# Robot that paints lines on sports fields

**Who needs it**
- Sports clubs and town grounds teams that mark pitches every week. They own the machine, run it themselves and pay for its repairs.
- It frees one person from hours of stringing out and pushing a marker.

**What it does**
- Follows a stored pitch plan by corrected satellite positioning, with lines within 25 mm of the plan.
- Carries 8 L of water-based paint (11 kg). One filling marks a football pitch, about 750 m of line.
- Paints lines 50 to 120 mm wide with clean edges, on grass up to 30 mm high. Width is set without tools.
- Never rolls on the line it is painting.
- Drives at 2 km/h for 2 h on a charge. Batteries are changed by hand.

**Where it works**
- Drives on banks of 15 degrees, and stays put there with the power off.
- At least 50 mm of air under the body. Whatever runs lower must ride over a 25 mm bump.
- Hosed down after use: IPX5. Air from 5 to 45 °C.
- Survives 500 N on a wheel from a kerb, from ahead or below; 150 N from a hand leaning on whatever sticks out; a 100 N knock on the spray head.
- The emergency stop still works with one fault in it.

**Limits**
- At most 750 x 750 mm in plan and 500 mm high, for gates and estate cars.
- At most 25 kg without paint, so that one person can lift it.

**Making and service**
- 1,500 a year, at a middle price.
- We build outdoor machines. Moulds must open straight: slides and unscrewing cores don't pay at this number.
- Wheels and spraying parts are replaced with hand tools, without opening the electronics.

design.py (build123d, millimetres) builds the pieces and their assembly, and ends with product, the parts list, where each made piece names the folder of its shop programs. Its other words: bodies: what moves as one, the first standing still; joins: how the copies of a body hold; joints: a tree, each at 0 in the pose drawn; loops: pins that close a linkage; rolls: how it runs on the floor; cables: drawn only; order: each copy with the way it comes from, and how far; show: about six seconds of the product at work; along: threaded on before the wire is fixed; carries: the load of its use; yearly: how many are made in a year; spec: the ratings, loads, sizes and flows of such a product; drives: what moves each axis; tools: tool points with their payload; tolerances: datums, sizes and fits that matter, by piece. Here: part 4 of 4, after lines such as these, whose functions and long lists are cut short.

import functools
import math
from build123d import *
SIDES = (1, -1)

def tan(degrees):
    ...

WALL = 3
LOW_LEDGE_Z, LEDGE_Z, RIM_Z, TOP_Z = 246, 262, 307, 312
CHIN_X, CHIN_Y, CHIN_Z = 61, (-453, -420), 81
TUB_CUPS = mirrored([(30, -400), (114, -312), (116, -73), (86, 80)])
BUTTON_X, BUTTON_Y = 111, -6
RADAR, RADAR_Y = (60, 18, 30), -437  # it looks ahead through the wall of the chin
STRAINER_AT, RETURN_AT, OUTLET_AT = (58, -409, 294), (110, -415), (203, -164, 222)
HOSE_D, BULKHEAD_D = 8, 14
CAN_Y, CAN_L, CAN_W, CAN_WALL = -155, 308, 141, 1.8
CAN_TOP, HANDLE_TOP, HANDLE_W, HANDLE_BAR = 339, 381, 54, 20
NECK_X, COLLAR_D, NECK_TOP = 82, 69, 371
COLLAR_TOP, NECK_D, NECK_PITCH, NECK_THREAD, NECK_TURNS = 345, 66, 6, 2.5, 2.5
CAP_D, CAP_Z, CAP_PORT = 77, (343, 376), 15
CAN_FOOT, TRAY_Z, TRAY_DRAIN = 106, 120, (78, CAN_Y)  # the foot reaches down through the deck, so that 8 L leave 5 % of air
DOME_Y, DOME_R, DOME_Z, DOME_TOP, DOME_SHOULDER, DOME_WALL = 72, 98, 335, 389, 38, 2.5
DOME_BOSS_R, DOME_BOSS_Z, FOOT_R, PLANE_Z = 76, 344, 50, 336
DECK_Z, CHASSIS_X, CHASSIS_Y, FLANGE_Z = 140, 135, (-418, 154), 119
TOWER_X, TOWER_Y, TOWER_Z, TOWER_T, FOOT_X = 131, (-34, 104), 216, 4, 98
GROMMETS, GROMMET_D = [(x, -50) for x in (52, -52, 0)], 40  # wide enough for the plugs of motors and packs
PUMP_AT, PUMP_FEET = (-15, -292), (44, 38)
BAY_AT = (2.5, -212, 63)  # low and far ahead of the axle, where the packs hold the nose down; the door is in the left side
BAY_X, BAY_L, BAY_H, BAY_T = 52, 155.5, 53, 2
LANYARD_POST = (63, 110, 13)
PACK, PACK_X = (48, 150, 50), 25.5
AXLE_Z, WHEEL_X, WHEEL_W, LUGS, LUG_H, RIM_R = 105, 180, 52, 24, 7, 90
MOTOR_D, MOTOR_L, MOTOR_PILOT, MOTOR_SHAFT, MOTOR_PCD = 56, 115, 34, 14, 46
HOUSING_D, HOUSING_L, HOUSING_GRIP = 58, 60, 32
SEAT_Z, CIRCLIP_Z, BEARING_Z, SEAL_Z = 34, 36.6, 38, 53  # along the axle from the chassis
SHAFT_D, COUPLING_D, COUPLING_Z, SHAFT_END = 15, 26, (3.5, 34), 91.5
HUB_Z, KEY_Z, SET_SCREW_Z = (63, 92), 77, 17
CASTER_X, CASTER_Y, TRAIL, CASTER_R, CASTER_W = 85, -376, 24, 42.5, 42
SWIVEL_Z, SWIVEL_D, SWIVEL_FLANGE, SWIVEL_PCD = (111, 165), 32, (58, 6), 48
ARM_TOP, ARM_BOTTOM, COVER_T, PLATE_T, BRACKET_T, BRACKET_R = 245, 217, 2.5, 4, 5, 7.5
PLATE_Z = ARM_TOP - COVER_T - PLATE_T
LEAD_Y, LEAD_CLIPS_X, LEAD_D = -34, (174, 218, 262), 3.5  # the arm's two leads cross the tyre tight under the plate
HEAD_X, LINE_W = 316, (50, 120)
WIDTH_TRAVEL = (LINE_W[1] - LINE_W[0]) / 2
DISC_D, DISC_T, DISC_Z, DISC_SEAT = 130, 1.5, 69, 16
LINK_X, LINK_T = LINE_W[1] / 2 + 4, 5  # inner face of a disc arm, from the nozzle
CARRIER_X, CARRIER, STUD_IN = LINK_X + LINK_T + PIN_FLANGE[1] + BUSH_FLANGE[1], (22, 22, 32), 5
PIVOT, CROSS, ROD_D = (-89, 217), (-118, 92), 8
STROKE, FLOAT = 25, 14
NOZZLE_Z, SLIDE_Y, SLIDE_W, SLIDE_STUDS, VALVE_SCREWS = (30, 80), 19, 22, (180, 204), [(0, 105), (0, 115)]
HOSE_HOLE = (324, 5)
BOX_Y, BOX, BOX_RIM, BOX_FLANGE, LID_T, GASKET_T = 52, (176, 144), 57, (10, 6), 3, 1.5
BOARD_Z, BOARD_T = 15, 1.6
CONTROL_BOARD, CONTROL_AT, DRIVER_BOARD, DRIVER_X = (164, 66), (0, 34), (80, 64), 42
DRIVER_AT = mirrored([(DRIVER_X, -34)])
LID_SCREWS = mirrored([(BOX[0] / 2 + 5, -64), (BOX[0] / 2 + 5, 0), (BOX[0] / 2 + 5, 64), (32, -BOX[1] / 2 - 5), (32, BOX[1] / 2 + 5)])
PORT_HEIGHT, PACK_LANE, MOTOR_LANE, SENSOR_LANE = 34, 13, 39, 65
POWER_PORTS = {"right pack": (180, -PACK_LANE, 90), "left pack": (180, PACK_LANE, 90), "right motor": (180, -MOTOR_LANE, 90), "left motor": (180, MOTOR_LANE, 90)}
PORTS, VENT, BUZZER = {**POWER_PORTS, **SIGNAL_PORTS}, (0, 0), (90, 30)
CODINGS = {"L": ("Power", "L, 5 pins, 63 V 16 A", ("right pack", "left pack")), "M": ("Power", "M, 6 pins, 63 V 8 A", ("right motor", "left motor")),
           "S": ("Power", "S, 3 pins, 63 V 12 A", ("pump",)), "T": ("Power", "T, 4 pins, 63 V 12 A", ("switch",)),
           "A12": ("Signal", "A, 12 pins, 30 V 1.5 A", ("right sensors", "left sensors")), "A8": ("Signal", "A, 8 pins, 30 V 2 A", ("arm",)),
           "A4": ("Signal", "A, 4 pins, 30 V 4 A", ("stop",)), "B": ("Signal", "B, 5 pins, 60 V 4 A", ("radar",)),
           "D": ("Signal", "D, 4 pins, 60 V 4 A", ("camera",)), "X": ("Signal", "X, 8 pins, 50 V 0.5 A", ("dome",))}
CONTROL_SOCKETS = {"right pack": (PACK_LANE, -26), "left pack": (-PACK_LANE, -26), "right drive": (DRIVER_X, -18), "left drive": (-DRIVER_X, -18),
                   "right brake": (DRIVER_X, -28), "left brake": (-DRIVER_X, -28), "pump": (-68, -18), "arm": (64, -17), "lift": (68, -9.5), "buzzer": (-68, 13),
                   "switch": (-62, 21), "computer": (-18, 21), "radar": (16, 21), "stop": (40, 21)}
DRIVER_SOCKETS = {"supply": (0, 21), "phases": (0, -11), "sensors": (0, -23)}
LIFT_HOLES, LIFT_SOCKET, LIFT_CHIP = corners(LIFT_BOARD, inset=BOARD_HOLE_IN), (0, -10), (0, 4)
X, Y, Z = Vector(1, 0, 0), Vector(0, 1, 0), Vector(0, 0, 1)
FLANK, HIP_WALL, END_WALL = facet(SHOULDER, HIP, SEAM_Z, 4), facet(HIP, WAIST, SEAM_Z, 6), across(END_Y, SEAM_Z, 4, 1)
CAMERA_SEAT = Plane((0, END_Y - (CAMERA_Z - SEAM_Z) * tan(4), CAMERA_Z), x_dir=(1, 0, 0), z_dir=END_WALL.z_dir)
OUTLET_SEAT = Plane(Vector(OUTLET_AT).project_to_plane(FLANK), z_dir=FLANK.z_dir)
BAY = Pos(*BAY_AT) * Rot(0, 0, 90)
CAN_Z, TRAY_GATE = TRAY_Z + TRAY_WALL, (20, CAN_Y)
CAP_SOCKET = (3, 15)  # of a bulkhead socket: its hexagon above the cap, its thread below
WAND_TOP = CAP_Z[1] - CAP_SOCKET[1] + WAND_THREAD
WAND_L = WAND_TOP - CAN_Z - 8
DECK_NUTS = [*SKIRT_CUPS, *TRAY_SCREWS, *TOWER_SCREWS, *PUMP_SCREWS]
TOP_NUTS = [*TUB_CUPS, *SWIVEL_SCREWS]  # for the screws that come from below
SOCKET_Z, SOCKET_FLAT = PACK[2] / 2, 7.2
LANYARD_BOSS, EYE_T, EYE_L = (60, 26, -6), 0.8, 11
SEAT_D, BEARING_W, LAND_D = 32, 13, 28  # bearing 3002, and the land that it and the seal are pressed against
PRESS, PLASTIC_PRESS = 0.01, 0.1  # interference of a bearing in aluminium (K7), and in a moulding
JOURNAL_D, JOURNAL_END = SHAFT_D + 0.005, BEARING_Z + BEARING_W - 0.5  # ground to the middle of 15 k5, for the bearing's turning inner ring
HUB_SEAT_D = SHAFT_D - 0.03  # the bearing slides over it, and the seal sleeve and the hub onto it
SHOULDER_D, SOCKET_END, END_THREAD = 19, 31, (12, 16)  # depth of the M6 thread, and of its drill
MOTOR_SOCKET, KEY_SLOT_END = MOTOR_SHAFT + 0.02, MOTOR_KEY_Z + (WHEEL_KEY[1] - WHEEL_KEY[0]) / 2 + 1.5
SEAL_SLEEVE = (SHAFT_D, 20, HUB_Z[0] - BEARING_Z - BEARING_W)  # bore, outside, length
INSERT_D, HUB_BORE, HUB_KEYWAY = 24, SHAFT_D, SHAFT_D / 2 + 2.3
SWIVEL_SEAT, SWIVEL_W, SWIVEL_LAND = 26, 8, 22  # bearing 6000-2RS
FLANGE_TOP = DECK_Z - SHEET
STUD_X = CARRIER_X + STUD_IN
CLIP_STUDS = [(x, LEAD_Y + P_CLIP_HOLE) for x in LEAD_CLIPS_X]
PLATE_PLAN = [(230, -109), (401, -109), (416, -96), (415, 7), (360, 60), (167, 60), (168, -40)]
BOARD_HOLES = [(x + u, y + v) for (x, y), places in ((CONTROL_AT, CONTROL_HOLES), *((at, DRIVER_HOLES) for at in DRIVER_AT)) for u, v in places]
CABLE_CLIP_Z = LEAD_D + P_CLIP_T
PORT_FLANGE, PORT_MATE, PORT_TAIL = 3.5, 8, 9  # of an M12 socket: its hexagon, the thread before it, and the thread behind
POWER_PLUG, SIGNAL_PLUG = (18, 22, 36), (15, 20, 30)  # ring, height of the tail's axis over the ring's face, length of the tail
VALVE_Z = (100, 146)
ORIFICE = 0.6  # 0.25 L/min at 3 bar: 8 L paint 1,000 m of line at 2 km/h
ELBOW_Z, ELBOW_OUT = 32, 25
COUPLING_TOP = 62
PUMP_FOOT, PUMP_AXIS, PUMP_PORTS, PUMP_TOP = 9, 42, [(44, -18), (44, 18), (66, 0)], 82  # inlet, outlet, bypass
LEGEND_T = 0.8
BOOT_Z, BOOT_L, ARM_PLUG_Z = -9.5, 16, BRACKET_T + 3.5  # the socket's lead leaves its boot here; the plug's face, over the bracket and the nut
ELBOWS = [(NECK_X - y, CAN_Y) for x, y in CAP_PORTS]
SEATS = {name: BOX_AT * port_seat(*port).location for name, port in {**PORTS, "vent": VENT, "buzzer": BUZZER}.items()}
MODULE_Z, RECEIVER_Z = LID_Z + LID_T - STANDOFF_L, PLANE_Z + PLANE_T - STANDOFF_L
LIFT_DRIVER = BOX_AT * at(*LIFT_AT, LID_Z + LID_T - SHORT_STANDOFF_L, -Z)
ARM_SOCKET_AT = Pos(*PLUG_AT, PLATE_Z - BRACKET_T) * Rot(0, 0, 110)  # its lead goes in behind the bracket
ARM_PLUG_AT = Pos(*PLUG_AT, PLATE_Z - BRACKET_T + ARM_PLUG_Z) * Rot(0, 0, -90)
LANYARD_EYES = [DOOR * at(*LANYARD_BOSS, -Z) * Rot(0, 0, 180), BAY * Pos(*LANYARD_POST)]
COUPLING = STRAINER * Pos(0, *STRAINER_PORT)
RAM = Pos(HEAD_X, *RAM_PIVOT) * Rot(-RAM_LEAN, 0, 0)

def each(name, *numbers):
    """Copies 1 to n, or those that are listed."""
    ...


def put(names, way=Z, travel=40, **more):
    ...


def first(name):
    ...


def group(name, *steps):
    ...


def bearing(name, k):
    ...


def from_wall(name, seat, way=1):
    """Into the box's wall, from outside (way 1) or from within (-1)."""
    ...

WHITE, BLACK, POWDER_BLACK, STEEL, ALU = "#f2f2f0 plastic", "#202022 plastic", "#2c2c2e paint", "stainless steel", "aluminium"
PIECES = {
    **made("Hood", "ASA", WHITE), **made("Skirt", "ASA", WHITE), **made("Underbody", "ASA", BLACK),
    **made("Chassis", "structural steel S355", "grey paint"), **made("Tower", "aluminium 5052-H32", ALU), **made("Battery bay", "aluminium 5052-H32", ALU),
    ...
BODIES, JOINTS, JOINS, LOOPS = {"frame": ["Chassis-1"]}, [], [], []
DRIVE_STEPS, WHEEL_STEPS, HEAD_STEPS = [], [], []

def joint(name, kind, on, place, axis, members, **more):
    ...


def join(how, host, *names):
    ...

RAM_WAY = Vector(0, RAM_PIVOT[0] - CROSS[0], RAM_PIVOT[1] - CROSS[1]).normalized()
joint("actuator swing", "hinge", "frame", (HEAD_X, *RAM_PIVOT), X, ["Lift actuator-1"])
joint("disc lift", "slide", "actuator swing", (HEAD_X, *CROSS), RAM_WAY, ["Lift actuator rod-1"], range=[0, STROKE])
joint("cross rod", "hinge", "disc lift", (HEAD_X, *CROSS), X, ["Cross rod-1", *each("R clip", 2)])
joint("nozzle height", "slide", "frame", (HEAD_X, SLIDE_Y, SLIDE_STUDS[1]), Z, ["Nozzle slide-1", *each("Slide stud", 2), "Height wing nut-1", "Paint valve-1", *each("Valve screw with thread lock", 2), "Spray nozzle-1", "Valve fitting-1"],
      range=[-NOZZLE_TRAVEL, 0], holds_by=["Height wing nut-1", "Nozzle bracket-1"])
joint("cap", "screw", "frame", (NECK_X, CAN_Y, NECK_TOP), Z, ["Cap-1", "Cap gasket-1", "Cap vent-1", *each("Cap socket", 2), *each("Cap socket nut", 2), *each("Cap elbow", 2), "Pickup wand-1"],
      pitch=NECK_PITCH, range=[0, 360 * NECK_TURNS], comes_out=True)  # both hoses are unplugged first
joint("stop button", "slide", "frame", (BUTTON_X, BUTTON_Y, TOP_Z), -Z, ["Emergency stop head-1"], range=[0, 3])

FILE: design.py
for k, side, hand in ((1, 1, "right"), (2, -1, "left")):
    a, b, out, leg = 2 * k - 1, 2 * k, X * side, f"{hand.title()} caster leg-1"
    one = lambda *names: [f"{name}-{k}" for name in names]
    joint(f"{hand} wheel", "hinge", "frame", (side * WHEEL_X, 0, AXLE_Z), -X,
          one("Wheel shaft", "Wheel gear motor shaft", "Coupling set screw with thread lock", "Wheel bearing inner ring", "Seal sleeve", "Wheel key",
              "Hub insert", "Wheel hub", "Tyre", "Wheel washer", "Wheel screw with thread lock"))
    joint(f"{hand} swivel", "hinge", "frame", (side * CASTER_X, CASTER_Y, SWIVEL_Z[0]), Z,
          [leg, *one("Swivel spacer", "Caster spacer"), *(name for piece in ("Caster collar", "Caster nut", "Swivel bearing inner ring", "Caster bearing inner ring") for name in each(piece, a, b))])
    joint(f"{hand} caster wheel", "hinge", f"{hand} swivel", (side * CASTER_X, CASTER_Y - TRAIL, CASTER_R), -X,
          [*one("Caster tyre", "Outer half hub", "Inner half hub"), *each("Caster bearing outer ring", a, b), *each("Half hub screw", 3 * k - 2, 3 * k - 1, 3 * k)])
    joint(f"{hand} width", "slide", "frame", (HEAD_X + side * STUD_X, PIVOT[0], PLATE_Z), -out, [*one("Carrier", "Carrier stud with nylon patch", "Width sleeve", "Width wing nut"), *each("Pivot bush", k, k + 2)],
          range=[0, WIDTH_TRAVEL], holds_by=[f"Carrier-{k}", "Arm plate-1"])
    joint(f"{hand} disc arm", "hinge", f"{hand} width", (HEAD_X + side * (CARRIER_X + CARRIER[0] / 2), *PIVOT), X,
          one("Disc arm", "Pivot pin", "Pivot washer", "Pivot screw with thread lock", "Pivot circlip", "Disc axle", "Disc nut with thread lock"))
    joint(f"{hand} disc", "hinge", f"{hand} disc arm", (HEAD_X + side * LINE_W[1] / 2, 0, DISC_Z), -X, one("Disc hub", "Disc", "Disc circlip"))
    # The arm lies on the cross rod with the end of its curved slot, and slides along the rod when the width is set.
    LOOPS.append({"between": [f"{hand} disc arm", "cross rod"], "at": [HEAD_X + side * (LINK_X + LINK_T / 2), *CROSS], "axis": list(X), "type": "slot", "along": list(X)})

    join("press", f"Bearing housing-{k}", *one("Wheel bearing outer ring", "Shaft seal"))
    join("snap", f"Bearing housing-{k}", f"Circlip-{k}")
    join("press", f"Wheel shaft-{k}", f"Wheel bearing inner ring-{k}")
    join("snap", "Cross rod-1", f"R clip-{k}")
    join("overmould", f"Hub insert-{k}", f"Wheel hub-{k}")
    join("overmould", f"Wheel hub-{k}", f"Tyre-{k}")
    join("press", f"Caster housing-{k}", *each("Swivel bearing outer ring", a, b))
    join("press", f"Outer half hub-{k}", f"Caster bearing outer ring-{a}")
    join("press", f"Inner half hub-{k}", f"Caster bearing outer ring-{b}")
    join("crimp", leg, *each("Caster collar", a, b))
    join("press", f"Carrier-{k}", *each("Pivot bush", k, k + 2))
    join("snap", f"Pivot pin-{k}", f"Pivot circlip-{k}")
    join("press", f"Door screw-{k}", f"Door screw retainer-{k}")  # pushed over the thread, it grips the waist
    join("snap", f"Disc hub-{k}", f"Disc circlip-{k}")

    DRIVE_STEPS += [
        group(f"{hand} hub unit", first(f"Bearing housing-{k}"), put(bearing("Wheel", k), -out, 55), put(f"Circlip-{k}", -out, 42),
              put(f"Wheel shaft-{k}", -out, 100), put(f"Seal sleeve-{k}", out, 45), put(f"Shaft seal-{k}", out, 45), put(f"Wheel key-{k}", -Z, 10)),
        {"put": one("Wheel gear motor", "Wheel gear motor shaft"), "path": [list(-out * 33), [0, 0, -70]]}, put(each("Holding screw with thread lock", a, b), out),
        put(f"@{hand} hub unit", out), put(each("Motor screw with thread lock", *range(4 * k - 3, 4 * k + 1)), out, 80), put(f"Coupling set screw with thread lock-{k}", -Z, 30),
        put(f"Access plug-{k}", -Z, 15)]
    WHEEL_STEPS += [
        group(f"{hand} leg", first(leg), put(f"Caster collar-{a}", Z, 80), put(f"Caster collar-{b}", -out, 55)),
        group(f"{hand} swivel", first(f"Caster housing-{k}"), put(bearing("Swivel", a), -Z, 15), put(f"Swivel spacer-{k}", Z, 50), put(bearing("Swivel", b), Z, 15), put(f"@{hand} leg", -Z, 80), put(f"Caster nut-{a}", Z, 20)),
        put(f"@{hand} swivel", -Z, 85), put(each("Caster housing screw with thread lock", 3 * k - 2, 3 * k - 1, 3 * k), -Z, 15),
        group(f"{hand} caster wheel", first(f"Outer half hub-{k}"), put(bearing("Caster", a), out, 15), put(f"Caster tyre-{k}", -out, 45), put(f"Caster spacer-{k}", -out), put(f"Inner half hub-{k}", -out, 30),
              put(bearing("Caster", b), -out, 15), put(each("Half hub screw", 3 * k - 2, 3 * k - 1, 3 * k), -out)),
        put(f"@{hand} caster wheel", -out, 55), put(f"Caster nut-{b}", -out, 20),
        group(f"{hand} wheel", first(f"Hub insert-{k}"), put(f"Wheel hub-{k}", out, 60), put(f"Tyre-{k}", out, 60)),  # each is moulded onto the one before
        put(f"@{hand} wheel", out, 60), put(f"Wheel washer-{k}", out, 15), put(f"Wheel screw with thread lock-{k}", out, 20)]
    HEAD_STEPS += [
        group(f"{hand} disc", first(f"Disc hub-{k}"), put(f"Disc-{k}", -out, 15), put(f"Disc circlip-{k}", -out, 15)),
        group(f"{hand} carrier", first(f"Carrier-{k}"), put(f"Pivot bush-{k}", -out, 28), put(f"Pivot bush-{k + 2}", out, 12), put(f"Carrier stud with nylon patch-{k}", Z, 15)),
        group(f"{hand} disc arm", first(f"Disc arm-{k}"), put(f"@{hand} disc", -out, 15), put(f"Disc axle-{k}", -out, 30), put(f"Disc nut with thread lock-{k}", out, 15),
              put(f"Pivot pin-{k}", out, 10), put(f"Pivot washer-{k}", -out, 10), put(f"Pivot screw with thread lock-{k}", -out, 20), put(f"@{hand} carrier", out, 45), put(f"Pivot circlip-{k}", out, 10)),
        put(f"@{hand} disc arm", -Z, 40), put(f"Width sleeve-{k}", Z, 25), put(f"Width wing nut-{k}", Z, 25)]

# Nuts, studs and standoffs are self-clinching: the sheet flows into their undercut
join("press", "Chassis-1", *each("Deck nut", len(DECK_NUTS)), *each("Top nut", len(TOP_NUTS)))
join("press", "Tower-1", *each("Tower nut", 4))
join("press", "Battery bay-1", *each("Door nut", 2), *each("Bay nut", 4))
join("press", "Box lid-1", *each("Standoff", 4), *each("Short standoff", 4))
join("press", "Ground plane-1", *each("Standoff", 5, 6, 7, 8))
join("press", "Arm bracket-1", *each("Arm stud", 4))
join("press", "Arm plate-1", *each("Clip stud", len(CLIP_STUDS)))
join("press", "Nozzle slide-1", *each("Slide stud", 2))
join("press", "Skirt-1", *each("Hood insert", 6))  # knurled and melted in
join("press", "Arm cover-1", *each("Stud sleeve", 4), *each("Screw sleeve", 4))
# These four come with an adhesive face.
join("glue", "Battery door-1", "Door pad-1")
join("glue", "Box lid-1", "Gap pad-1", "Lift gap pad-1")
join("glue", "Dome base-1", "Dome gasket-1")
join("snap", "Chassis-1", *each("Grommet", len(GROMMETS)))
join("snap", "Cap-1", "Cap vent-1")
join("snap", "Dome base-1", "Dome grommet-1")
join("rests", "Canister tray-1", "Canister-1")

CODED = {port: (kind, f"{coding}-{k}") for coding, (kind, insert, ports) in CODINGS.items() for k, port in enumerate(ports, 1)}
PORT_SOCKETS, PORT_PLUGS = ([f" {half} ".join(CODED[port]) for port in PORTS] for half in ("socket", "plug"))
ORDER = [
    first("Chassis-1"), put(each("Deck nut", len(DECK_NUTS)), -Z, 10), put(each("Top nut", len(TOP_NUTS)), Z, 10), put(each("Grommet", len(GROMMETS)), Z, 10),
    *DRIVE_STEPS,
    group("bay", first("Battery bay-1"), put(each("Bay nut", 4), Z, 10), put(each("Door nut", 2), X, 10), put(each("Battery socket", 2), -X, 20), put(each("Battery socket nut", 2), X, 15)),
    group("underbody", first("Underbody-1"), put("Obstacle radar-1", Z, 70), put(each("Radar screw with nylon patch", 2), -Z, 15),
          put("Pack guide-1", Z, 90), put(each("Guide screw with nylon patch", 2), -Z, 15), put("@bay", Z, 90), put(each("Bay screw with nylon patch", 4), -Z, 15),
          put("Lanyard eye-2", Z, 80), put("Lanyard screw-2", Z, 90)),
    put("@underbody", -Z, 120), put(each("Underbody screw with nylon patch", len(TUB_CUPS)), -Z),
    put("Paint pump-1"), put(each("Pump screw with nylon patch", 4), Z, 80),
    *WHEEL_STEPS,
    group("skirt", first("Skirt-1"), put(each("Hood insert", 6), Z, 15)), put("@skirt", Z, 120), put(each("Skirt screw with nylon patch", 6), Z, 90),
    put("Canister tray-1", Z, 150), put(each("Tray screw with nylon patch", 4), Z, 180),
    group("lid", first("Box lid-1"), put([*each("Standoff", 4), *each("Short standoff", 4)], Z, 15), put(["Gap pad-1", "Lift gap pad-1"], -Z, 10),
          put("Navigation computer-1", -Z, 15), put(each("Module screw with nylon patch", 4), -Z, 15), put("Lift driver-1", -Z, 15), put(each("Module screw with nylon patch", 9, 10, 11, 12), -Z, 15)),
    group("tower", first("Electronics box-1"), put(["Control board-1", *each("Motor driver", 2)], Z, 60), put(each("Board screw with nylon patch", len(BOARD_HOLES)), Z, 60),
          *(step for seat, fitting, nut in zip([*PORTS, "buzzer", "vent"], [*PORT_SOCKETS, "Buzzer-1", "Breather vent-1"], [*each("Panel nut", len(PORTS) + 1), "Gland nut-1"])
            for step in (from_wall(fitting, seat), from_wall(nut, seat, -1))),
          put("Box gasket-1", Z, 10), put("@lid", Z, 120), put(each("Lid screw with nylon patch", len(LID_SCREWS)), Z, 15),  # the computer and the lift driver are plugged in while the lid is held up
          group("tower sheet", first("Tower-1"), put(each("Tower nut", 4), -X, 10)), put("@tower sheet", -Z, 20), put(each("Box screw with thread lock", 4), -Z, 15),
          group("bracket", first("Arm bracket-1"), put(each("Arm stud", 4), -Z, 30), put("Arm socket-1", -Z, 20), put("Arm socket nut-1", Z, 20)),
          put("@bracket", X, 20), put(each("Bracket screw with thread lock", 4), X, 20)),
    put("@tower", Z, 120), put(each("Tower screw with thread lock", 4), Z, 150),
    *map(from_wall, PORT_PLUGS, PORTS),  # the hood's four while it is held above
    group("receiver", first("Ground plane-1"), put(each("Standoff", 5, 6, 7, 8), Z, 15), put("RTK receiver-1", -Z, 15), put(each("Module screw with nylon patch", 5, 6, 7, 8), -Z, 15)),
    group("dome", first("Dome base-1"), put("Dome grommet-1", -Z, 10), put("@receiver", Z, 30), put("GNSS antenna-1", Z, 20), put(each("Antenna screw", 3), Z, 20),
          put("Dome seal-1", Z, 20), put("Dome-1", Z, 40), put(each("Dome screw", 4), -Z, 50), put("Dome gasket-1", -Z, 10)),
    group("strainer", first("Strainer-1"), put("Bulkhead elbow-1", -Y, 15), put(["Quick coupling plug-1", "Quick coupling socket-1"], Z, 15)),
    group("hood", first("Hood-1"), put("@dome", Z, 15), put(each("Dome base screw", 3), -Z, 20),
          put(["Emergency stop body-1", "Emergency stop head-1"]), put("Emergency stop nut-1", -Z, 30), put("Main switch disc-1", Z, 10), put("Main switch-1"), put("Main switch nut-1", -Z, 30),
          put("Camera-1", -END_WALL.z_dir, 15), put("Camera nut-1", END_WALL.z_dir, 10), put("@strainer", Z, 30), put("Bulkhead nut-1", -Z, 20)),
    put("@hood", Z, 120), put(each("Hood washer", 6), Z, 85), put(each("Hood screw with nylon patch", 6), Z, 95),
    group("nozzle", first("Nozzle slide-1"), put(each("Slide stud", 2), -Y, 25), put("Paint valve-1", -Y, 10), put(each("Valve screw with thread lock", 2), Y, 15), put("Spray nozzle-1", -Z, 15), put("Valve fitting-1", Z, 15)),
    group("nozzle bracket", first("Nozzle bracket-1"), put("@nozzle", -Y, 25), put("Height wing nut-1", Y, 20)),
    group("actuator", first("Actuator clevis-1"), put(["Lift actuator-1", "Lift actuator rod-1"], -RAM_WAY, 25), put("Actuator pin-1", -X, 45), put("Actuator pin nut-1", X, 15)),
    group("cover", first("Arm cover-1"), put([*each("Stud sleeve", 4), *each("Screw sleeve", 4)], Z, 10)),
    group("arm", first("Arm plate-1"), put(each("Clip stud", len(CLIP_STUDS)), Z, 15), put("@cover"), put("@actuator", -Z), put(each("Clevis screw with nylon patch", 2), Z, 25),
          put("@nozzle bracket", -Z, 30), put(each("Nozzle bracket screw with nylon patch", 2), Z, 25), *HEAD_STEPS,
          put("Cross rod-1", X, 150), put(each("R clip", 2), RAM_WAY, 22), put(each("Cable clip", len(CLIP_STUDS)), -Z, 12), put(each("Clip nut", len(CLIP_STUDS)), -Z, 12)),
    put("@arm", Z, 30), put(each("Arm wing nut", 4), Z, 25), put("Arm plug-1", Z, 20),
    group("door", first("Battery door-1"), put("Door pad-1", X, 15), put("Lanyard eye-1", X, 10), put("Lanyard screw-1", X, 20), put(each("Door screw", 2), -X, 20), put(each("Door screw retainer", 2), X, 15)),
    put(each("Battery", 2), -X, 200), put("@door", -X, 50),
    group("cap", first("Cap-1"), put(each("Cap socket", 2), Z, 20), put(each("Cap socket nut", 2), -Z, 35), put("Cap vent-1", Z, 15), put("Cap gasket-1", -Z, 35),
          put(each("Cap elbow", 2), Z, 15), put("Pickup wand-1", -Z, 15)),
    group("canister", first("Canister-1"), put("@cap", Z, 250, lead=NECK_PITCH, at=[NECK_X, CAN_Y, NECK_TOP])), put("@canister", Z, 200),
]


def cable(d, finish, *corners, bend=None, end="frame"):
    """A run through the corners, each rounded as widely as its neighbours allow, to the radius bend at most; end: the body at its far end."""
    points = [Vector(p) for p in corners]
    ways = [(b - a).normalized() for a, b in zip(points, points[1:])]
    half = [0, *(tan(u.get_angle(v) / 2) for u, v in zip(ways, ways[1:])), 0]
    room = [(b - a).length / (s + t) if s + t else math.inf for a, b, s, t in zip(points, points[1:], half, half[1:])]
    through = [(points[0], ways[0])]
    for k in range(1, len(points) - 1):
        reach = half[k] * min(bend or 4 * d, room[k - 1], room[k])
        through += [(points[k] - ways[k - 1] * reach, ways[k - 1]), (points[k] + ways[k] * reach, ways[k])]
    through.append((points[-1], ways[-1]))
    through = [(p, way) for (p, way), (q, _) in zip(through, through[1:]) if (p - q).length > 1] + through[-1:]
    return {"d": d, "finish": finish, "through": [[end if p is through[-1][0] else "frame", [round(v, 1) for v in p], [round(v, 3) for v in way]] for p, way in through]}


def hose(*corners, **more):
    return cable(HOSE_D, "clear", *corners, bend=120, **more)


def wire(d, *corners, **more):
    return cable(d, "black rubber", *corners, **more)


def socket(board, place):
    return Vector(board[0] + place[0], BOX_Y + board[1] + place[1], TOWER_Z + BOARD_Z + BOARD_T + 6)


def to_plug(port, run):
    """The last corners of a lead that ends in a plug on the box, after a straight run."""
    d, high, tail = POWER_PLUG if port in POWER_PORTS else SIGNAL_PLUG
    return [(SEATS[port] * Pos(tail + x, 0, PORT_FLANGE + high)).position for x in (run, 0)]


def up_to_plug(port, z):
    """The last corners of a lead that rises from z into a plug on the box's front."""
    end = to_plug(port, 0)[1]
    return [(end.X, end.Y, z), end]


def pigtail(d, port, place, *by, run=12):
    """Inside the box: from the back of a sealed socket to its plug on a board."""
    return wire(d, *((SEATS[port] * Pos(0, 0, -PORT_TAIL - z)).position for z in (0, run)), *((*p, LANE_Z) for p in by), place)


def on_loop(port, *by):
    """Inside the box: from a sealed socket to the computer, with a loop on which the lid lifts."""
    return wire(3, *((SEATS[port] * Pos(0, 0, -PORT_TAIL - z)).position for z in (0, 12)), *((*p, LOOP_Z) for p in by), ON_COMPUTER[port] - Z * 10, ON_COMPUTER[port])


def under_arm(side):
    """The first corners of a lead from the arm's plug: down at the arm's root, and through the clips under the plate."""
    aside = side * LEAD_D / 2
    start, y, z = (ARM_PLUG_AT * Pos(SIGNAL_PLUG[2], 0, SIGNAL_PLUG[1])).position - X * aside, LEAD_Y + aside, PLATE_Z - CABLE_CLIP_Z
    return [start, (start.X, y, start.Z), (start.X, y, z), (LEAD_CLIPS_X[-1] + 18, y, z)]


def pump_port(k, z):
    return (PUMP_AT[0] + PUMP_PORTS[k][0], PUMP_AT[1] + PUMP_PORTS[k][1], z)


LANE_Z, PORT_Z, CAP_HOSE_Z, PUMP_Z = TOWER_Z + PORT_HEIGHT, DECK_Z + PUMP_TOP - 9, CAP_Z[1] + CAP_SOCKET[0] + ELBOW_Z, DECK_Z + PUMP_AXIS
ON_BOARD = {name: socket(CONTROL_AT, place) for name, place in CONTROL_SOCKETS.items()}
ON_COMPUTER = {name: Vector(x, BOX_Y + 22, TOWER_Z + MODULE_Z - BOARD_T) for name, x in (("camera", -14), ("bus", 0), ("dome", 14))}
ON_LIFT_DRIVER = (LIFT_DRIVER * Pos(*LIFT_SOCKET, BOARD_T + 6)).position
OVER_LID, LOOP_Z, UNDER_DECK, UNDER_TRAY = 293, LANE_Z + 6, DECK_Z - 13, TRAY_Z - 7
COUPLING_AT, OUTLET, RISER = COUPLING.position, OUTLET_SEAT.origin, (GROMMETS[0][0], GROMMETS[0][1] - 12)
RAM_INLET = (RAM * Pos(-17, -12, -30)).position
EYE_ENDS = [[(eye * Pos(0, -EYE_L - run, EYE_T / 2 + run / 10)).position for run in (0, 12)] for eye in LANYARD_EYES]

# Supply: two 7-cell packs (22.4 to 29.4 V, 15 A each, so that one alone bears the 13.5 A peak) meet through ideal diodes and a 15 A fuse on the control board.
#   Switched, 2 A: through the main switch, for the 5 V converter.
#   Drive, 13 A: through two 16 A relays in series. Each coil is fed with 5 V by a contact of its own in the stop button. The rail is precharged from behind the
#     first relay, and only while the second's contact is shut, so either channel alone cuts it; the rail behind each relay is watched for a welded contact.
#     The 24 V loads are held to 24 V by pulse width.
#   5 V, 2.4 A: navigation computer, RTK receiver with its radios and antenna, camera, radar, relay coils, buzzer, the main switch's lamp.   3.3 V, 0.2 A: controller, IMU, CAN.
# Wheel motors (2.5 A, 5 A peak): a three-phase driver each, on the drive rail and CAN. Phases and brake share one cable, Hall sensors and encoder another.
#   The drivers slow the robot into a dump resistor on the control board. The brakes (0.2 A each, 1 A fuse) are fed from between the relays and return through a
#   MOSFET on each stop contact, so their springs close at a stop, at switch-off and with flat packs: 15 N m a wheel, against 4.4 N m for a full robot on 15 degrees.
#   The packs are charged off the robot.
# Pump (1.3 A, 2.5 A fuse) and valve (0.2 A, 0.5 A fuse): low-side MOSFETs with gate drivers. The pump's current shows an empty canister or a blocked line.
# Lift actuator (0.8 A, 1.5 A fuse): a driver board under the lid, whose bridge limits it to 1.4 A. One six-core lead brings that board the drive rail and two
#   commands, and takes its outputs back to the arm's socket on the control board. The potentiometer goes to an analogue input.
# Valve and actuator share the arm cable and its plug. The packs' thermistors come with their supply leads. Every lead plugs into a sealed socket on the shut box.
# Paint: wand, cap elbow, quick coupling, strainer, pump, valve, nozzle; the pump's bypass returns to the canister and stirs it.
# The box's lid lifts by 120 mm on the loops of the computer's three leads and of the lift driver's.
# The hood lifts by 180 mm on the loops of its four leads and of the suction hose, which are then unplugged; the other two hoses are
#   pulled from their push-in fittings outside, and slide through their holes.
CABLES = [
    hose((ELBOWS[0][0], CAN_Y - 8, CAP_HOSE_Z), (ELBOWS[0][0], CAN_Y - 60, CAP_HOSE_Z), (COUPLING_AT.X, COUPLING_AT.Y, 451), COUPLING_AT + Z * (COUPLING_TOP - 14)),
    hose((*STRAINER_AT[:2], STRAINER_AT[2] - 6), (*STRAINER_AT[:2], 240), (-92, -400, 246), (-92, -300, 256), pump_port(0, 256), pump_port(0, PORT_Z)),
    hose(pump_port(2, PORT_Z), pump_port(2, 250), (*RETURN_AT, 252), (*RETURN_AT, 290), (RETURN_AT[0], RETURN_AT[1] - 3, 375), (ELBOWS[1][0], CAN_Y - 110, CAP_HOSE_Z), (ELBOWS[1][0], CAN_Y - 8, CAP_HOSE_Z)),
    hose(pump_port(1, PORT_Z), pump_port(1, 246), (168, -274, 226), OUTLET - FLANK.z_dir * 34, OUTLET, OUTLET + FLANK.z_dir * 32, (296, -156, 272), (338, -66, 308), (*HOSE_HOLE, 286),
         (*HOSE_HOLE, PLATE_Z - 10), (HEAD_X, 0, VALVE_Z[1] + 40), (HEAD_X, 0, VALVE_Z[1] + 6), end="nozzle height"),
    cable(1.2, STEEL, *EYE_ENDS[0], *((BAY * Pos(LANYARD_POST[0], 60, z)).position for z in (44, 14)), *EYE_ENDS[1][::-1]),  # it keeps the door
    wire(5, (PUMP_AT[0] - 62, PUMP_AT[1] + 29, PUMP_Z), (PUMP_AT[0] - 62, -244, PUMP_Z), (-166, -244, PUMP_Z), (-166, -72, PUMP_Z), (-80, -72, PUMP_Z), (-80, -68, LANE_Z), *to_plug("pump", 40)),
    wire(4, (12, RADAR_Y, CHIN_Z + WALL + RADAR[2]), (12, RADAR_Y, UNDER_DECK), (12, -330, UNDER_DECK), (RISER[0], -270, UNDER_TRAY), (*RISER, UNDER_TRAY), (*RISER, LANE_Z), *to_plug("radar", 30)),
    wire(5, *((ARM_SOCKET_AT * Pos(BOOT_L + run, 0, BOOT_Z)).position for run in (0, 44)), (130, 100, PLATE_Z - BRACKET_T + BOOT_Z), *to_plug("arm", 20)),
    wire(LEAD_D, *under_arm(-1), (281, RAM_INLET.Y, RAM_INLET.Z), RAM_INLET, end="actuator swing"),
    wire(LEAD_D, *under_arm(1), (281, 8, 228), *((HEAD_X - 19, y, z) for y, z in ((14, 214), (14, 150), (-9, 150), (-9, 186))), (HEAD_X - 7, 11, 186), (HEAD_X - 7, 11, VALVE_Z[1]), end="nozzle height"),  # slack for the slide
    wire(1.8, (0, DOME_Y + 4, PLANE_Z - 3), (0, DOME_Y + 20, PLANE_Z - 3), (0, DOME_Y + 20, RECEIVER_Z)),
    wire(3.5, (0, DOME_Y, RECEIVER_Z - 7), (0, DOME_Y, OVER_LID), (0, 0, OVER_LID), (28, 0, OVER_LID), *to_plug("dome", 14)),
    wire(3.5, *((CAMERA_SEAT.location * Pos(0, 0, -WALL - z)).position for z in (18, 34)), (-10, 148, OVER_LID), (-10, 20, OVER_LID), (-36, 20, OVER_LID), *to_plug("camera", 14)),
    pigtail(3, "pump", ON_BOARD["pump"], (-68, 56)), pigtail(3, "arm", ON_BOARD["arm"], run=11), pigtail(2.5, "radar", ON_BOARD["radar"], (24, 50), (16, 96)),
    pigtail(2, "buzzer", ON_BOARD["buzzer"], run=10), pigtail(2.5, "switch", ON_BOARD["switch"], run=8), pigtail(2.5, "stop", ON_BOARD["stop"], (44, 105), run=9),
    *(on_loop(name, *((side * x, y) for x, y in ((42, 84), (42, -4), (14, -4)))) for name, side in (("dome", 1), ("camera", -1))),
    wire(3, ON_BOARD["computer"], *((x, y, LOOP_Z + 4) for x, y in ((ON_BOARD["computer"].X, ON_BOARD["computer"].Y), (-66, 100), (-66, 20), (0, 20))), ON_COMPUTER["bus"] - Z * 10, ON_COMPUTER["bus"]),
    wire(3.5, ON_BOARD["lift"], *((x, y, LOOP_Z + 8) for x, y in ((ON_BOARD["lift"].X, ON_BOARD["lift"].Y), (74, 116), (20, 116), (20, 93), (54, 93), (54, 74))),
         (54, 52, LANE_Z), (ON_LIFT_DRIVER.X, ON_LIFT_DRIVER.Y, LANE_Z), ON_LIFT_DRIVER),
]

for side, hand, board, button, foot, lane in zip(SIDES, ("right", "left"), DRIVER_AT, ("stop", "switch"), (TOP_Z - 28, TOP_Z + LEGEND_T - 28), (42, 32)):
    motor, sensors, pack = f"{hand} motor", f"{hand} sensors", f"{hand} pack"
    supply, drive, halls = socket(board, DRIVER_SOCKETS["supply"]), ON_BOARD[f"{hand} drive"], socket(board, DRIVER_SOCKETS["sensors"])
    CABLES += [
        wire(6, (side * MOTOR_LANE, -25, AXLE_Z + 10), *up_to_plug(motor, AXLE_Z + 10)), wire(5, (side * SENSOR_LANE, -25, AXLE_Z + 10), *up_to_plug(sensors, AXLE_Z + 10)),
        wire(6, *((BAY * Pos(-side * PACK_X, y, SOCKET_Z)).position for y in (BAY_T - 14, -lane)), (lane, BAY_AT[1] + 58, UNDER_TRAY), (side * PACK_LANE, -84, UNDER_TRAY), *up_to_plug(pack, UNDER_TRAY)),
        wire(4, *((side * x, y, z) for x, y, z in ((BUTTON_X, BUTTON_Y, foot), (BUTTON_X, BUTTON_Y, 268), (120, 60, 272), (104, 104, 290), (76, 96, OVER_LID), (78, 10, OVER_LID), (48, 10, OVER_LID))), *to_plug(button, 14)),
        pigtail(4, pack, ON_BOARD[pack], run=58), pigtail(4, motor, socket(board, DRIVER_SOCKETS["phases"]), run=10), pigtail(2, motor, ON_BOARD[f"{hand} brake"], (side * 33, 48)),
        pigtail(2, sensors, halls, (halls.X + side * 6, halls.Y), run=7), wire(4, supply, supply + Z * 15, drive + Z * 15, drive)]

PAINT_KG = 11
product = {
    "name": "Autonomous field line marking robot",
    "yearly": 1500,
    "pieces": PIECES,
    "bodies": BODIES,
    "joins": JOINS,
    "joints": JOINTS,
    "loops": LOOPS,
    "drives": [  # the wheels' speed is what an empty pack still gives; 2 km/h takes 303 degrees a second
        *({"joint": f"{hand} wheel", "by": [f"Wheel gear motor-{k}", f"Wheel gear motor shaft-{k}"], "rated": 7, "peak": 14, "speed": 320, "brake": True} for k, hand in ((1, "right"), (2, "left"))),
        {"joint": "disc lift", "by": ["Lift actuator-1", "Lift actuator rod-1"], "rated": 100, "peak": 150, "speed": 15}],
    "tools": [{"on": "Canister-1", "at": [0, CAN_Y, (CAN_Z + CAN_TOP) / 2], "payload_kg": PAINT_KG}],
    "carries": [{"on": ["Canister-1"], "newtons": 10 * PAINT_KG}],
    "rolls": {"along": [0, -1, 0], "wheels": [["right wheel", "Tyre-1"], ["left wheel", "Tyre-2"], ["right caster wheel", "Caster tyre-1"], ["left caster wheel", "Caster tyre-2"]]},
    "tolerances": {  # the wheel shaft runs in the motor's bearing and its own, so these stay in line
        "Bearing housing": {"general": "ISO 2768-mK", "datums": [[HOUSING_D / 2 - 2, 0, 0], [0, MOTOR_PILOT / 2, 10]],
                            "features": [{"at": [0, MOTOR_PILOT / 2, 10], "size": "H7"}, {"at": [0, (SEAT_D - PRESS) / 2, BEARING_Z + BEARING_W / 2], "size": "JS7", "position": 0.03, "ra": 0.8},
                                         {"at": [0, SEAT_D / 2, (SEAL_Z + HOUSING_L) / 2], "size": "H8", "ra": 1.6}]},
        "Wheel shaft": {"general": "ISO 2768-mK", "datums": [[0, (SHOULDER_D + SHAFT_D) / 4, BEARING_Z], [0, JOURNAL_D / 2, BEARING_Z + BEARING_W / 2]],
                        "features": [{"at": [0, JOURNAL_D / 2, BEARING_Z + BEARING_W / 2], "size": "js5", "ra": 0.4}, {"at": [0, HUB_SEAT_D / 2, KEY_Z], "size": "js7"},
                                     {"at": [0, MOTOR_SOCKET / 2, SET_SCREW_Z], "size": "JS7", "position": 0.03}]},
        "Seal sleeve": {"general": "ISO 2768-mK", "datums": [[0, sum(SEAL_SLEEVE[:2]) / 4, 0], [0, SEAL_SLEEVE[0] / 2, SEAL_SLEEVE[2] / 2]],
                        "features": [{"at": [0, SEAL_SLEEVE[0] / 2, SEAL_SLEEVE[2] / 2], "size": "H8"}, {"at": [0, SEAL_SLEEVE[1] / 2, SEAL_SLEEVE[2] / 2], "size": "js9", "ra": 0.8}]},
        "Hub insert": {"general": "ISO 2768-mK", "datums": [[0, INSERT_D / 2 - 2, HUB_Z[0]], [0, HUB_BORE / 2, KEY_Z]], "features": [{"at": [0, HUB_BORE / 2, KEY_Z], "size": "H8"}]},
        "Caster housing": {"general": "ISO 2768-mK", "datums": [[0, -SWIVEL_PCD / 2, FLANGE_TOP], [0, (SWIVEL_SEAT - PRESS) / 2, SWIVEL_Z[0] + SWIVEL_W / 2]],
                           "features": [{"at": [0, (SWIVEL_SEAT - PRESS) / 2, z], "size": "JS7"} for z in (SWIVEL_Z[0] + SWIVEL_W / 2, SWIVEL_Z[1] - SWIVEL_W / 2)]}},
    "cables": CABLES,
    "order": ORDER,
    "show": [
        {"move": {"disc lift": STROKE}, "seconds": 0.8},
        {"move": {"right width": 10, "left width": 10, "nozzle height": -25}, "seconds": 0.8},
        {"move": {"roll": 250, "right swivel": 180, "left swivel": -180}, "seconds": 1},
        {"move": {"disc lift": 0}, "seconds": 0.8},
        {"move": {"roll": 1000, "right disc": -660, "left disc": -660}, "seconds": 2, "steady": True},
        {"move": {"disc lift": STROKE}, "seconds": 0.8}],
    "spec": {"size": [655, 656, 453],  # the height is over the arch of the suction hose; the pieces alone stand 420 high
             "ip": 45,  # IPX5: the shells only shed water; the box and the dome are sealed, and every electric unit outside them is bought as IP65 or better
             "grams": 21850, "volts": 25.2, "watts": 90, "run_hours": 2, "use": "vehicle, outdoor, wet", "celsius": [5, 45],
             "flows": [{"of": "water-based paint", "bar": 4, "in": [HEAD_X, 0, VALVE_Z[1] + 2], "out": [HEAD_X, 0, NOZZLE_Z[1] + 3], "bore": ORIFICE},
                       {"of": "water-based paint", "bar": 1, "in": [*ELBOWS[0], WAND_TOP - WAND_L + 2], "out": [*ELBOWS[0], CAP_HOSE_Z - 2], "bore": 4}],
             "loads": [{"on": "Arm plate-1", "newtons": 150, "way": [0, 0, -1], "at": [PLATE_PLAN[3][0] - 10, 0, ARM_TOP - COVER_T]},  # a hand leaning on the arm
                       {"on": "Nozzle slide-1", "newtons": 100, "way": [0, 1, 0], "at": [HEAD_X, SLIDE_Y + BRACKET_T, VALVE_Z[0]]},  # a knock on the spray head
                       {"on": "Right caster leg-1", "newtons": 500, "way": [0, 1, 0], "at": [CASTER_X, CASTER_Y - TRAIL, CASTER_R]},  # a kerb
                       {"on": "Cross rod-1", "newtons": 375, "way": list(-RAM_WAY), "at": [HEAD_X + LINK_X + LINK_T / 2, *CROSS]}]},  # a disc that snags while the robot backs
}
